**24-port shielded keystone patch panel, 19-inch, 1U, sold empty**

**Who and why**
- Network installers ending shielded building cable in indoor, dry racks. They choose and fit their own jacks.
- A low-priced product; 50,000 a year.

**Rack fit**
- Face 482.6 mm wide, at most 44.2 mm high.
- M6 rack screws on 465.1 x 31.75 mm centres. Everything behind the ears passes a 450 mm opening.
- At most 150 mm deep and 0.8 kg: one person holds it while starting the screws.

**Jacks**
- 24 in one evenly spaced row, faces flush with the front within 1 mm, latches hidden.
- Jack face 14.5 x 16 mm. Its stop faces lie 8.3 mm behind its face. It clips into an opening 14.65 to 14.9 mm wide and 19.2 to 19.4 mm high, with a 1.5 mm thick edge.
- It enters from behind, hooks on a lower rib and swings up to an upper latch; its nose rises up to 0.9 mm.
- Any jack can be changed from behind with the panel in place.
- 80 mm free behind the jack fixing for jack, cable bend and fingers.

**Loads**
- 50 N plug push on any port, no lasting set.
- 50 N of cable in all, hanging or drawn to one side; sag at most 2 mm.
- Cables up to 8 mm thick, each tied in line with its port; ties up to 5 mm wide.

**Earth**
- Every jack's metal shell joined to one lead, at least 250 mm long, ending for an M6 screw. At most 0.1 ohm from port to lead end; 10 A.
- Must not rely on the rack screws.

**Look**
- Dark grey front.

**Making**
- The maker is a sheet-metal press shop; small hardware is bought.
- Dedicated tooling is acceptable. Assembly is by hand, with one screwdriver and no adjusting.

**Design reasoning**

### What the jacks and rack fix

Below, x runs sideways and z up from the middle of the face; y runs back from its front.

The jack decides most of the front. Its stops need a 1.5 mm wall 8.3 mm behind the face, bare enough to touch the shell. The front must be dark and hide the latches. These are two different surfaces.

The loads are a 50 N push on one port, and 50 N of cable well behind the rack posts, down or sideways.

### One wall or two

| Choice | Option | Result |
|---|---|---|
| Holding jacks | Clip into the front plate | Noses stand 8.3 mm proud, latches show, 24 openings need masking from paint |
| | Front and inner wall folded from one sheet | One finish must serve both look and earth |
| | **Painted front, plated carrier behind** | Flush, latches hidden, no masks; one more piece |
| Holding cables | Flat strip, 32 x 1.5 mm | Sags about 28 mm on simple supports, 5.6 mm with fixed ends |
| | Round steel rod | 7 mm sags 2.2 mm, so 8 mm is needed; ties slide along it and its ends need machining |
| | **Folded sheet bar with tie tongues** | About 0.55 mm in the bar itself; ties stay in line |
| Carrying the bar | Separate side arms | Two more pieces, and joints that can slip |
| | **Arms folded from the carrier's wall** | No joint; a blank about 680 mm long |

### Fitting 24 ports between the arms

The pitch is 17.8 mm. That leaves 2.8 mm webs between the front windows and 2.9 mm between the carrier openings, just under two sheet thicknesses. At 18.2 mm the end openings would reach x = 216.75 mm and cut into the arms' bends, which start at 216.2 mm.

The carrier openings are 14.9 x 19.4 mm, with their lower edges at z = -8.5 mm. The front windows are 15 x 17.4 mm. A 0.07 mm powder coat leaves 14.86 x 17.26 mm. The jack sits low in its window, so 1.13 mm lies above it; after the 0.9 mm swing, 0.23 mm remains.

### A channel inside a channel

The faceplate has 13 mm flanges above and below. The carrier is a shallower channel nested between them with 0.15 mm of play a side, about half of it taken by the coats. Its flanges stop at y = 2.3 mm, clear of the faceplate's inner bends.

Seven M2.5 countersunk screws join the two, four above and three below. The unequal rows let the carrier fit one way up only. The middle lower screw also matters for strength. Take the strip under the openings alone, an angle of about 11 x 7.5 x 1.5 mm with a section modulus near 20 mm³. Between screws 205 mm apart, 50 N gives 50 x 205 / 4 / 20 ≈ 130 MPa. With only the two end screws the same cautious sum, which leaves out the webs and the upper strip, gives about 260 MPa, above the 200 MPa yield I assume. For design, EN 10130 gives DC01 only 140 MPa.

The carrier's flanges have only 5.2 mm of flat, too short for a drawn collar, so the thread is 1.5 mm long. I estimate that it strips at about 1,800 N, to be tested. A class 4.8 screw breaks first, at 3.39 mm² x 420 MPa ≈ 1,420 N.

### Holding the cables behind the rack posts

The bar's front edge is at y = 102 mm, 92 mm behind the carrier's wall. The bar is 32 mm deep, so the panel ends at 134 mm. Its top is at z = 3.2 mm, so an 8 mm cable on it stays well inside 1U.

Each port has a T-shaped tongue with a neck 4.5 mm wide and 7 mm long. A 5 mm tie fits round the neck, and the 8.5 mm head keeps it on. The long edges fold down, 6 mm in front and 11.5 mm behind, so the cables cross a rounded bend.

With the arms' give added, I estimate 0.9 mm of sag at 50 N, to be tested. In aluminium of the same thickness it would be three times that, 2.7 mm, so the sheets are steel. Making the faceplate and bar from 2 mm steel would add about 160 g and break the mass limit.

The arms are flat and are weakest sideways. Each takes 25 N over about 95 mm. With both ends held, the 17 mm high tail sees 25 x 95 / 2 / 6.4 ≈ 185 MPa, close to the assumed yield and above 140 MPa, so the arms may stay bent. Folded edges would stiffen the arms but need more bends; they aren't in the model yet and must be added before release.

### An earth path without masking

Jack shells touch the zinc of the carrier's openings. The carrier leads to an M3 screw on the outside of the right arm. Teeth under the flange-screw heads cut through the powder coat and earth the faceplate too.

At the earth screw, a toothed washer bites the plating and the ring terminal, and a spring washer keeps the pressure on. The screw's tip stays 2.7 mm clear of the end jack's side. The lead is 1.5 mm² copper, about 290 mm long: roughly 0.0035 ohm, or 0.35 W at 10 A.

### Pieces and processes

| Piece | Material | Process | What it asks of the shape |
|---|---|---|---|
| Faceplate | DC01 steel, 1.5 mm | Progressive die, powder coat | Windows enlarged for the coat; flange ends lanced from the ears |
| Jack carrier with arms | DC01 steel, 1.5 mm | Progressive die, M2.5 holes drilled and tapped in a jig, zinc | Notches at the corners; flange holes made after bending, since they touch the bends |
| Cable bar | DC01 steel, 1.5 mm | Progressive die, zinc | Rounded tie windows; drawn collars for threads |
| Screws and washers | Steel, zinc plated | Bought | One cross-head driver |
| Earth lead | Copper in PVC, tinned ring terminals | Bought terminals, crimped | M3 ring at the panel, M6 at the rack |

The brief accepts dedicated tooling; whether three progressive dies pay at 50,000 a year has still to be costed.

### Putting it together

1. Slide the carrier into the faceplate from behind, with gauge plugs in the end ports.
2. Drive four flange screws above and three below.
3. Fit the toothed washer, terminal, spring washer and earth screw; lay the lead in under the arm.
4. Put the bar between the arms and drive two M3 screws at each end. Bar and arms are both 434 mm at this joint, so the arms must spring to take up tolerance.
5. Try a jack and measure the earth path.

### Check against the brief

| Target | Verdict |
|---|---|
| Face size | Met: 482.6 x 43.65 mm before coating, about 0.14 mm more after |
| M6 rack screws | Met: 12 x 6.6 mm slots on 465.1 x 31.75 mm |
| 450 mm opening | Met with the panel centred: the earth screw head reaches 223.1 mm from the middle, against 225 mm; the slots allow more sideways shift than that, so the installer must centre it |
| Depth, 150 mm | Met: 134 mm |
| Mass, 0.8 kg | Met: 91 cm³ of steel x 7.85 plus about 10 g ≈ 720 g |
| 24 even ports, flush, latches hidden | Met: 17.8 mm pitch, catch face at 8.3 mm |
| Jack opening | Met at nominal size: 14.9 x 19.4 x 1.5 mm, at the top of the range, so the die's tolerance must run downward only |
| 80 mm free behind the jack fixing | Met: 92 mm to the bar, once the loose earth lead is drawn out to the rack |
| Jack changed from behind | Met: cut the tie, press the latch, tilt it out |
| Plug push, 50 N | To be tested, ears included; about 130 MPa in the carrier, against 140 MPa |
| Cable load, 50 N; sag 2 mm | Hanging, to be tested: estimated 0.9 mm of sag. Drawn to one side, missed: estimated 2.5 mm of sideways movement; the arms need folded edges |
| Cables and ties | Met: a tongue in line with each port, 7 mm necks with 5.4 mm straight between the corner radii |
| Earth, 0.1 ohm and 10 A | To be tested; contacts will dominate |
| Lead, 250 mm with M6 end | Met: about 290 mm |
| Independent of rack screws | Met: separate lead |
| Dark grey front | Met: powder coat |
| One driver, no adjusting | To be tested in a first build, because of the bar's fit; tolerances for both 434 mm widths must be set first |
| Low price | Not costed; pieces, dies and assembly must be priced |

Two weak spots remain. Under hanging cable, I estimate that the notches at the arms' folds begin to yield locally at about 47 N, below the 50 N asked, with a set of only some hundredths of a millimetre after 75 N. Under 50 N sideways, the bar moves an estimated 2.5 mm. Both come from flat arms in one piece with the wall, and both stay open: besides the folded edges, the notches need a larger radius or flange screws nearer to them, with the sums redone at 140 MPa. The panel is not a shelf.

design.py (build123d, millimetres) builds the pieces and their assembly, and ends with product, the parts list, where each made piece names the folder of its shop programs. Its other words: bodies: what moves as one, the first standing still; cables: drawn only; order: each copy with the way it comes from, and how far; stands: false if it is held, hung or bolted down; mounted: what a wall, door or bench holds; carries: the load of its use; yearly: how many are made in a year; spec: the ratings, loads, sizes and flows of such a product; tools: tool points with their payload.

FILE: design.py
"""19-inch 1U patch panel for 24 shielded keystone jacks, sold empty."""
from build123d import *


# x and z count from the middle of the face, y from its front.
T = 1.5  # all sheet
BEND_R = 0.8  # inside every bend
FOLD = T + BEND_R
RELIEF, NOTCH_R = 0.8, 0.75  # a notch reaches this far past a bend
CORNER_R = 1

# Faceplate: rack 19, 1U (EIA-310)
WIDTH, HEIGHT, EAR_R = 482.6, 43.65, 3
MID = HEIGHT / 2
RACK_X, RACK_Z = 465.1, 31.75
SLOT_L, SLOT_W = 12, 6.6  # for M6
FLANGE_L, FLANGE_D = 441, 13  # their ends are lanced from the ears
CHANNEL_H = 42.6  # over the flanges

# Ports: keystone, for a jack's face of 14.5 x 16
PORTS, PITCH, PORT_R = 24, 17.8, 0.3
WINDOW_W, WINDOW_H = 15, 17.4  # before the coat; a jack's nose rises 0.9 as it is swung in
SILL_RISE = 0.2  # the jack rests low in its window, so that the room lies above it
SILL_Z = SILL_RISE - WINDOW_H / 2
OPENING_W, OPENING_H = 14.9, 19.4  # the jack's rib hooks under it and its latch over it
OPENING_Z = SILL_Z + OPENING_H / 2
CATCH_Y = 8.3  # front of the carrier's wall, where rib and latch bear
WALL_Y = CATCH_Y + T

# Carrier: a channel nested between the faceplate's flanges, open to the front
NEST = 0.15  # a side, half of it for the coats
CARRIER_H = CHANNEL_H - 2 * (T + NEST)
CARRIER_FRONT = FOLD  # its flanges stop at the faceplate's bends
FIXING_Y = 6.6
UPPER_SCREWS, LOWER_SCREWS = 4, 3  # the rows differ, so that it fits one way up only
FIXINGS = {1: (UPPER_SCREWS, 125), -1: (LOWER_SCREWS, 205)}  # count and pitch in each flange

# Side arms: the ends of the carrier's wall, folded back
ARM_X, DEPTH = 217, 134  # to their inner faces and to their tails
NOTCH_X, NOTCH_Z = ARM_X - BEND_R - RELIEF, CARRIER_H / 2 - FOLD - RELIEF
ROOT_Y, SHOULDER_Y, WAIST_Y = WALL_Y + BEND_R, 14, 25  # where the upper edge comes down
FOOT_Y, FOOT_Z, TAIL_Y, TAIL_BOTTOM, TAIL_TOP = 38, -19.5, 73, -9, 8
ARM_LOWER = [(SHOULDER_Y, -NOTCH_Z), (WAIST_Y, FOOT_Z), (FOOT_Y, FOOT_Z), (TAIL_Y, TAIL_BOTTOM)]
ARM_UPPER = [(WAIST_Y, TAIL_TOP), (SHOULDER_Y, NOTCH_Z)]
BAR_SCREWS = [(y, -3) for y in (116, 125.5)]

# Cable bar: a shelf with its edges and its ends folded down
BAR_D, BAR_H, BAR_TOP = 32, 11.5, 3.2
LIP_H = 6  # the front edge, over which the cables come
BAR_Y = DEPTH - BAR_D
BAR_NOTCH = FOLD + RELIEF
TIE_W, TIE_L, TIE_Y, TIE_R = 13.5, 14, 14.5, 0.8  # a window behind each port
NECK_W, NECK_L, HEAD_W, HEAD_L = 4.5, 7, 8.5, 4  # the T in it that takes a cable tie

# Screws
M25, M3, M3_CLEAR = 2.5, 3, 3.4
COUNTERSINK_D, COUNTERSINK_HOLE = 5.5, 3.5  # ISO 15065 for M2.5, so that the head lies flush; the wide hole leaves a land
FLAT_L, FLAT_D = 4, 4.7  # ISO 7046 M2.5: length and head
TEETH, TOOTH_GAP = 12, 0.4  # under that head: they cut through the coat and earth the faceplate
PAN_L, PAN_D, PAN_H = 6, 5.6, 2.4  # ISO 7045: length, head across and high
RECESS_W = 0.6  # cross recesses
COLLAR_H = 1.3  # drawn and tapped collars

# Earth lead
EARTH_Y, EARTH_Z = 33, -14  # its screw, on the outside of the right arm, clear of the jacks
WIRE_D, LEAD_CREST, LEAD_FALL = 3, (105, 85, 10.5), (45, 85, 4.5)
LEAD_TURN = (195, 85, 3)  # where it has come in under the arm
FREE_END = Vector(-50, 85, 0.5)  # lies free until an M6 screw holds it to the rack
STRAIGHT = 15  # of wire behind each crimp
WASHER_D, WASHER_BORE, WASHER_T, WASHER_TEETH = 6, 3.2, 0.6, 9  # DIN 6798 A; twisted teeth of 0.4 strip drawn flat, as squeezed
SPRING_D, SPRING_W, SPRING_T, SPRING_GAP = 6.2, 1.3, 0.8, 0.25  # DIN 127 B, pressed flat
EARTH_RING, RACK_RING = (3.2, 5.7, 5), (6.4, 11.6, 11)  # hole, outside, centre to sleeve
RING_T, RING_NECK, SLEEVE_D, SLEEVE_L = 0.75, 2.8, 4.3, 10  # crimp terminals
BARREL_D, BARREL_L, BARREL_OUT = 3.3, 4.8, 0.8  # their barrels, which stand out of the sleeves
ON_BASE = (Align.CENTER, Align.CENTER, Align.MIN)


def channel_section(height, web, tips):
    """A folded channel, from the outside of its web to the tips of its flanges."""
    with BuildSketch() as section:
        with Locations((tips, 0)):
            RectangleRounded(2 * abs(tips - web), height, FOLD)
            RectangleRounded(2 * (abs(tips - web) - T), height - 2 * T, BEND_R, mode=Mode.SUBTRACT)
        split(bisect_by=Plane.YZ.offset(tips), keep=Keep.TOP if web > tips else Keep.BOTTOM)
    return section.sketch


def tie_window():
    """The opening round one T, whose neck stands on the edge toward the jacks."""
    with BuildSketch() as window:
        Rectangle(TIE_W, TIE_L)
        with Locations((0, (NECK_L - TIE_L) / 2)):
            Rectangle(NECK_W, NECK_L, mode=Mode.SUBTRACT)
        with Locations((0, NECK_L + (HEAD_L - TIE_L) / 2)):
            Rectangle(HEAD_W, HEAD_L, mode=Mode.SUBTRACT)
        fillet(window.vertices(), TIE_R)
    return window.sketch


def collar():
    """Drawn from a sheet whose outside is z = 0, away from the screw's head."""
    with BuildPart() as boss:
        with BuildSketch(Plane.XY.offset(-T)):
            Circle((M3 + T) / 2)
        extrude(amount=-COLLAR_H)
    return boss.part


def fixings(height):
    """The screws' places on the outside of a channel's flanges, the upper row first."""
    return [Pos(0, FIXING_Y, side * height / 2) * Rot(0, 90 - side * 90, 0) * at
            for side, (count, pitch) in FIXINGS.items() for at in GridLocations(pitch, 0, count, 1).local_locations]


def make_faceplate():
    bend_z = CHANNEL_H / 2 - FOLD
    with BuildPart() as faceplate:
        with BuildSketch(Plane.XZ):
            RectangleRounded(WIDTH, HEIGHT, EAR_R)
            with GridLocations(0, 2 * bend_z + FLANGE_D, 1, 2):
                Rectangle(FLANGE_L, FLANGE_D, mode=Mode.SUBTRACT)
        extrude(amount=-T)
        with BuildSketch(Plane.YZ):
            add(channel_section(CHANNEL_H, 0, FLANGE_D))
        extrude(amount=FLANGE_L / 2, both=True)
        with BuildSketch(Plane.XZ):
            with GridLocations(PITCH, 0, PORTS, 1):
                RectangleRounded(WINDOW_W, WINDOW_H, PORT_R)
            with GridLocations(RACK_X, RACK_Z, 2, 2):
                SlotOverall(SLOT_L, SLOT_W)
        extrude(amount=-T, mode=Mode.SUBTRACT)
        with Locations(*fixings(CHANNEL_H)):
            CounterSinkHole(COUNTERSINK_HOLE / 2, COUNTERSINK_D / 2, T, 90)
    return faceplate.part


def make_jack_carrier():
    """The wall that the jacks click into, with both side arms."""
    with BuildPart() as carrier:
        with BuildSketch(Plane.YZ):  # wall and flanges
            add(channel_section(CARRIER_H, WALL_Y, CARRIER_FRONT))
        extrude(amount=NOTCH_X, both=True)
        with BuildSketch():  # the wall runs on and folds back
            add(channel_section(2 * (ARM_X + T), CATCH_Y, ROOT_Y + RELIEF), rotation=90)
        extrude(amount=NOTCH_Z, both=True)
        fillet(carrier.edges().filter_by(Axis.Y).sort_by_distance((0, CATCH_Y, 0))[:4], NOTCH_R)
        with BuildSketch(Plane.YZ.offset(ARM_X), Plane.YZ.offset(-ARM_X - T)) as outline:  # side arms
            Polygon((ROOT_Y, -NOTCH_Z), *ARM_LOWER, (DEPTH, TAIL_BOTTOM), (DEPTH, TAIL_TOP), *ARM_UPPER, (ROOT_Y, NOTCH_Z), align=None)
            fillet(outline.vertices().sort_by(Axis.X)[2:], CORNER_R)
            with Locations(*BAR_SCREWS):
                Circle(M3_CLEAR / 2, mode=Mode.SUBTRACT)
        extrude(amount=T)
        with BuildSketch(Plane.XZ.offset(-CATCH_Y)):
            with Locations((0, OPENING_Z)), GridLocations(PITCH, 0, PORTS, 1):
                RectangleRounded(OPENING_W, OPENING_H, PORT_R)
        extrude(amount=-T, mode=Mode.SUBTRACT)
        with Locations(*fixings(CARRIER_H)):
            Hole(M25 / 2, FLAT_L)
        with Locations(Plane.YZ.offset(ARM_X + T)), Locations((EARTH_Y, EARTH_Z)):  # earth point
            add(collar())
            Hole(M3 / 2, T + COLLAR_H)
    return carrier.part


def make_cable_bar():
    """The origin is the middle of the shelf's front edge, on top."""
    with BuildPart() as bar:
        with BuildSketch(Plane.XZ.offset(-BAR_D / 2)):  # shelf and end tabs
            add(channel_section(2 * ARM_X, 0, -BAR_H), rotation=90)
        extrude(amount=BAR_D / 2 - BAR_NOTCH, both=True)
        with BuildSketch(Plane.YZ):  # shelf, rear flange and front lip
            with Locations((BAR_D / 2, 0)):
                add(channel_section(BAR_D, 0, -BAR_H), rotation=90)
            with Locations((0, -LIP_H)):
                Rectangle(T, BAR_H, align=(Align.MIN, Align.MAX), mode=Mode.SUBTRACT)
        extrude(amount=ARM_X - BAR_NOTCH, both=True)
        fillet(bar.edges().filter_by(Axis.Z).sort_by_distance((0, BAR_D / 2, 0))[:4], NOTCH_R)
        with BuildSketch():
            with Locations((0, TIE_Y)), GridLocations(PITCH, 0, PORTS, 1):
                add(tie_window())
        extrude(amount=-T, mode=Mode.SUBTRACT)
        for side in (1, -1):
            for y, z in BAR_SCREWS:
                with Locations(Plane((side * ARM_X, y - BAR_Y, z - BAR_TOP), z_dir=(side, 0, 0))):
                    add(collar())
                    Hole(M3 / 2, T + COLLAR_H)
    return bar.part


def cross_recess(top, span):
    """What the driver's tip takes out of a screw's head."""
    with BuildPart() as recess:
        with BuildSketch(Plane.XZ):
            Polygon((-span / 2, top), (-span / 8, top - span / 2), (span / 8, top - span / 2), (span / 2, top), align=None)
        blade = extrude(amount=RECESS_W / 2, both=True)
        add(blade, rotation=(0, 0, 90))
    return recess.part


def make_flange_screw():
    rim = (COUNTERSINK_D - FLAT_D) / 2
    with BuildPart() as screw:
        with BuildSketch(Plane.XZ):
            Polygon((0, 0), (0, -FLAT_L), (M25 / 2, -FLAT_L), (M25 / 2, (M25 - COUNTERSINK_D) / 2),
                    (FLAT_D / 2, -rim), (FLAT_D / 2, 0), align=None)
        revolve()
        with BuildSketch(Plane.XY.offset(-rim)), PolarLocations(COUNTERSINK_HOLE / 2, TEETH):
            Rectangle(T, TOOTH_GAP, align=(Align.MIN, Align.CENTER))
        extrude(amount=-T, mode=Mode.SUBTRACT)
        add(cross_recess(0, M25), mode=Mode.SUBTRACT)
    return screw.part


def make_pan_screw():
    with BuildPart() as screw:
        Cylinder(PAN_D / 2, PAN_H, align=ON_BASE)
        fillet(screw.edges().sort_by(Axis.Z)[-1], PAN_H / 2)
        Cylinder(M3 / 2, PAN_L, rotation=(180, 0, 0), align=ON_BASE)
        add(cross_recess(PAN_H, M3), mode=Mode.SUBTRACT)
    return screw.part


def make_toothed_washer():
    with BuildPart() as washer:
        with BuildSketch():
            Circle(WASHER_D / 2)
            Circle(WASHER_BORE / 2, mode=Mode.SUBTRACT)
            with PolarLocations(WASHER_D / 2, WASHER_TEETH):
                Rectangle(WASHER_D / 4, WASHER_T / 2, mode=Mode.SUBTRACT)
        extrude(amount=WASHER_T)
    return washer.part


def make_spring_washer():
    with BuildPart() as washer:
        with BuildSketch():
            Circle(SPRING_D / 2)
            Circle(SPRING_D / 2 - SPRING_W, mode=Mode.SUBTRACT)
            Rectangle(SPRING_D, SPRING_GAP, align=(Align.MIN, Align.CENTER), mode=Mode.SUBTRACT)
        extrude(amount=SPRING_T)
    return washer.part


def make_ring_terminal(hole, outside, reach):
    """The ring lies on z = 0, and the wire leaves along +x."""
    with BuildPart() as terminal:
        with BuildSketch():
            Circle(outside / 2)
            Rectangle(reach, RING_NECK, align=(Align.MIN, Align.CENTER))
            Circle(hole / 2, mode=Mode.SUBTRACT)
        extrude(amount=RING_T)
        with BuildSketch(Plane.YZ.offset(reach - BARREL_OUT)):
            with Locations((0, BARREL_D / 2)):
                Circle(BARREL_D / 2)
                Circle(BARREL_D / 2 - RING_T, mode=Mode.SUBTRACT)
        extrude(amount=BARREL_L)
    return terminal.part


def make_sleeve(reach):
    with BuildPart() as sleeve:
        with BuildSketch(Plane.YZ.offset(reach)):
            with Locations((0, BARREL_D / 2)):
                Circle(SLEEVE_D / 2)
                Circle(BARREL_D / 2, mode=Mode.SUBTRACT)
        extrude(amount=SLEEVE_L)
    return sleeve.part


if __name__ == "__main__":
    flange_screw, pan_screw = make_flange_screw(), make_pan_screw()
    panel = Pos(0, 0, MID)
    earth = panel * Location(Plane.YZ.offset(ARM_X + T)) * Pos(EARTH_Y, EARTH_Z)
    assembly = Compound(children=[
        panel * make_faceplate(),  # Faceplate-1
        panel * make_jack_carrier(),  # Jack carrier-1
        panel * Pos(0, BAR_Y, BAR_TOP) * make_cable_bar(),  # Cable bar-1
        *[panel * at * flange_screw for at in fixings(CHANNEL_H)],  # Flange screw
        *[panel * Pos(side * (ARM_X + T), *at) * Rot(0, side * 90, 0) * pan_screw for side in (-1, 1) for at in BAR_SCREWS],  # Bar screw
        earth * make_toothed_washer(),  # Toothed washer-1
        earth * Pos(0, 0, WASHER_T) * make_ring_terminal(*EARTH_RING),  # Earth terminal-1
        earth * Pos(0, 0, WASHER_T) * make_sleeve(EARTH_RING[2]),  # Earth terminal sleeve-1
        earth * Pos(0, 0, WASHER_T + RING_T) * make_spring_washer(),  # Spring washer-1
        earth * Pos(0, 0, WASHER_T + RING_T + SPRING_T) * pan_screw,  # Earth screw-1
        Pos(FREE_END) * make_ring_terminal(*RACK_RING),  # Rack terminal-1
        Pos(FREE_END) * make_sleeve(RACK_RING[2]),  # Rack terminal sleeve-1
    ])

lead_start = Vector(ARM_X + T + WASHER_T + BARREL_D / 2, EARTH_Y + EARTH_RING[2] + BARREL_L - BARREL_OUT, MID + EARTH_Z)
lead_end = FREE_END + (RACK_RING[2] + BARREL_L - BARREL_OUT, 0, BARREL_D / 2)
small_ring = {"bought": "crimp ring terminal M3, red, 0.5-1.5 mm2"}
large_ring = {"bought": "crimp ring terminal M6, red, 0.5-1.5 mm2"}
product = {
    "name": "19-inch 1U keystone patch panel, 24 ports, shielded",
    "yearly": 50000,
    "pieces": {
        "Faceplate": {"folder": "faceplate", "material": "steel DC01", "finish": "#3c3a3b paint"},  # powder coat, all over
        "Jack carrier": {"folder": "jack_carrier", "material": "steel DC01", "finish": "zinc steel"},
        "Cable bar": {"folder": "cable_bar", "material": "steel DC01", "finish": "zinc steel"},
        "Flange screw": {"bought": "countersunk earthing screw M2.5x4, ISO 7046 head, serrated underneath", "material": "steel", "finish": "zinc steel", "grams": 0.2,
                         "threads": [{"male": True, "d": M25, "pitch": 0.45, "from": [0, 0, -T], "to": [0, 0, -FLAT_L]}]},
        "Bar screw": {"bought": "ISO7045 M3x6"},
        "Earth screw": {"bought": "ISO7045 M3x6"},
        "Toothed washer": {"bought": "serrated lock washer DIN 6798 A M3", "material": "spring steel", "finish": "zinc steel", "grams": 0.06},
        "Spring washer": {"bought": "spring lock washer M3, DIN 127 B, 3.1 x 6.2 x 0.8", "material": "zinc steel", "finish": "zinc steel", "grams": 0.114},
        "Earth terminal": {**small_ring, "material": "copper, tinned", "finish": "tin", "grams": 0.42},
        "Earth terminal sleeve": {**small_ring, "material": "pvc", "finish": "red plastic", "grams": 0.08},
        "Rack terminal": {**large_ring, "material": "copper, tinned", "finish": "tin", "grams": 0.86},
        "Rack terminal sleeve": {**large_ring, "material": "pvc", "finish": "red plastic", "grams": 0.08},
    },
    "bodies": {"frame": []},
    "cables": [{"d": WIRE_D, "finish": "#a4bd2e plastic", "through": [  # earth lead, 1.5 mm2, crimped into both terminals; green-yellow as one colour
        ["frame", lead_start, [0, 1, 0]],
        ["frame", lead_start + (0, STRAIGHT, 0), [0, 1, 0]],
        ["frame", LEAD_TURN, [-1, 0, 0]],
        ["frame", LEAD_CREST, [-1, 0, 0]],
        ["frame", LEAD_FALL, [-1, 0, -0.1]],
        ["frame", lead_end + (STRAIGHT, 0, 0), [-1, 0, 0]],
        ["frame", lead_end, [-1, 0, 0]]]}],
    "order": [
        {"put": ["Faceplate-1"]},
        {"put": ["Jack carrier-1"], "from": [0, 1, 0], "travel": 20},
        {"put": [f"Flange screw-{n + 1}" for n in range(UPPER_SCREWS)], "from": [0, 0, 1], "travel": 10},
        {"put": [f"Flange screw-{UPPER_SCREWS + n + 1}" for n in range(LOWER_SCREWS)], "from": [0, 0, -1], "travel": 10},
        {"put": ["Toothed washer-1"], "from": [1, 0, 0], "travel": 30},
        {"put": ["Earth terminal-1", "Earth terminal sleeve-1"], "from": [1, 0, 0], "travel": 30},
        {"put": ["Rack terminal-1", "Rack terminal sleeve-1"], "from": [0, 0, 1], "travel": 50},  # comes crimped on the lead with the other
        {"put": ["Spring washer-1"], "from": [1, 0, 0], "travel": 30},
        {"put": ["Earth screw-1"], "from": [1, 0, 0], "travel": 30},
        {"put": ["Cable bar-1"], "from": [0, 1, 0], "travel": 40},
        {"put": ["Bar screw-1", "Bar screw-2"], "from": [-1, 0, 0], "travel": 10},
        {"put": ["Bar screw-3", "Bar screw-4"], "from": [1, 0, 0], "travel": 10},
    ],
    "stands": False,
    "mounted": ["Faceplate-1"],
    "carries": [{"on": ["Cable bar-1"], "newtons": 50}],
    "spec": {
        "size": [WIDTH, DEPTH, HEIGHT], "grams": 720, "watts": 0,
        "mates": [["Faceplate-1", "rack 19 1U"], ["Faceplate-1", "keystone hole"]],  # a port's mouth; its catches are the carrier's
        "swap": {"pull": [0, -1, 0], "grip": "Faceplate-1", "tools": True},  # once the installer's rack screws and the lead are undone
        "loads": [{"on": "Jack carrier-1", "newtons": 50, "way": [0, 1, 0],  # a plug pushed into a middle port
                   "at": [PITCH / 2, CATCH_Y, MID + SILL_Z]},
                  {"on": "Cable bar-1", "newtons": 50, "way": [1, 0, 0]}],  # the cables dressed to one side
    },
}
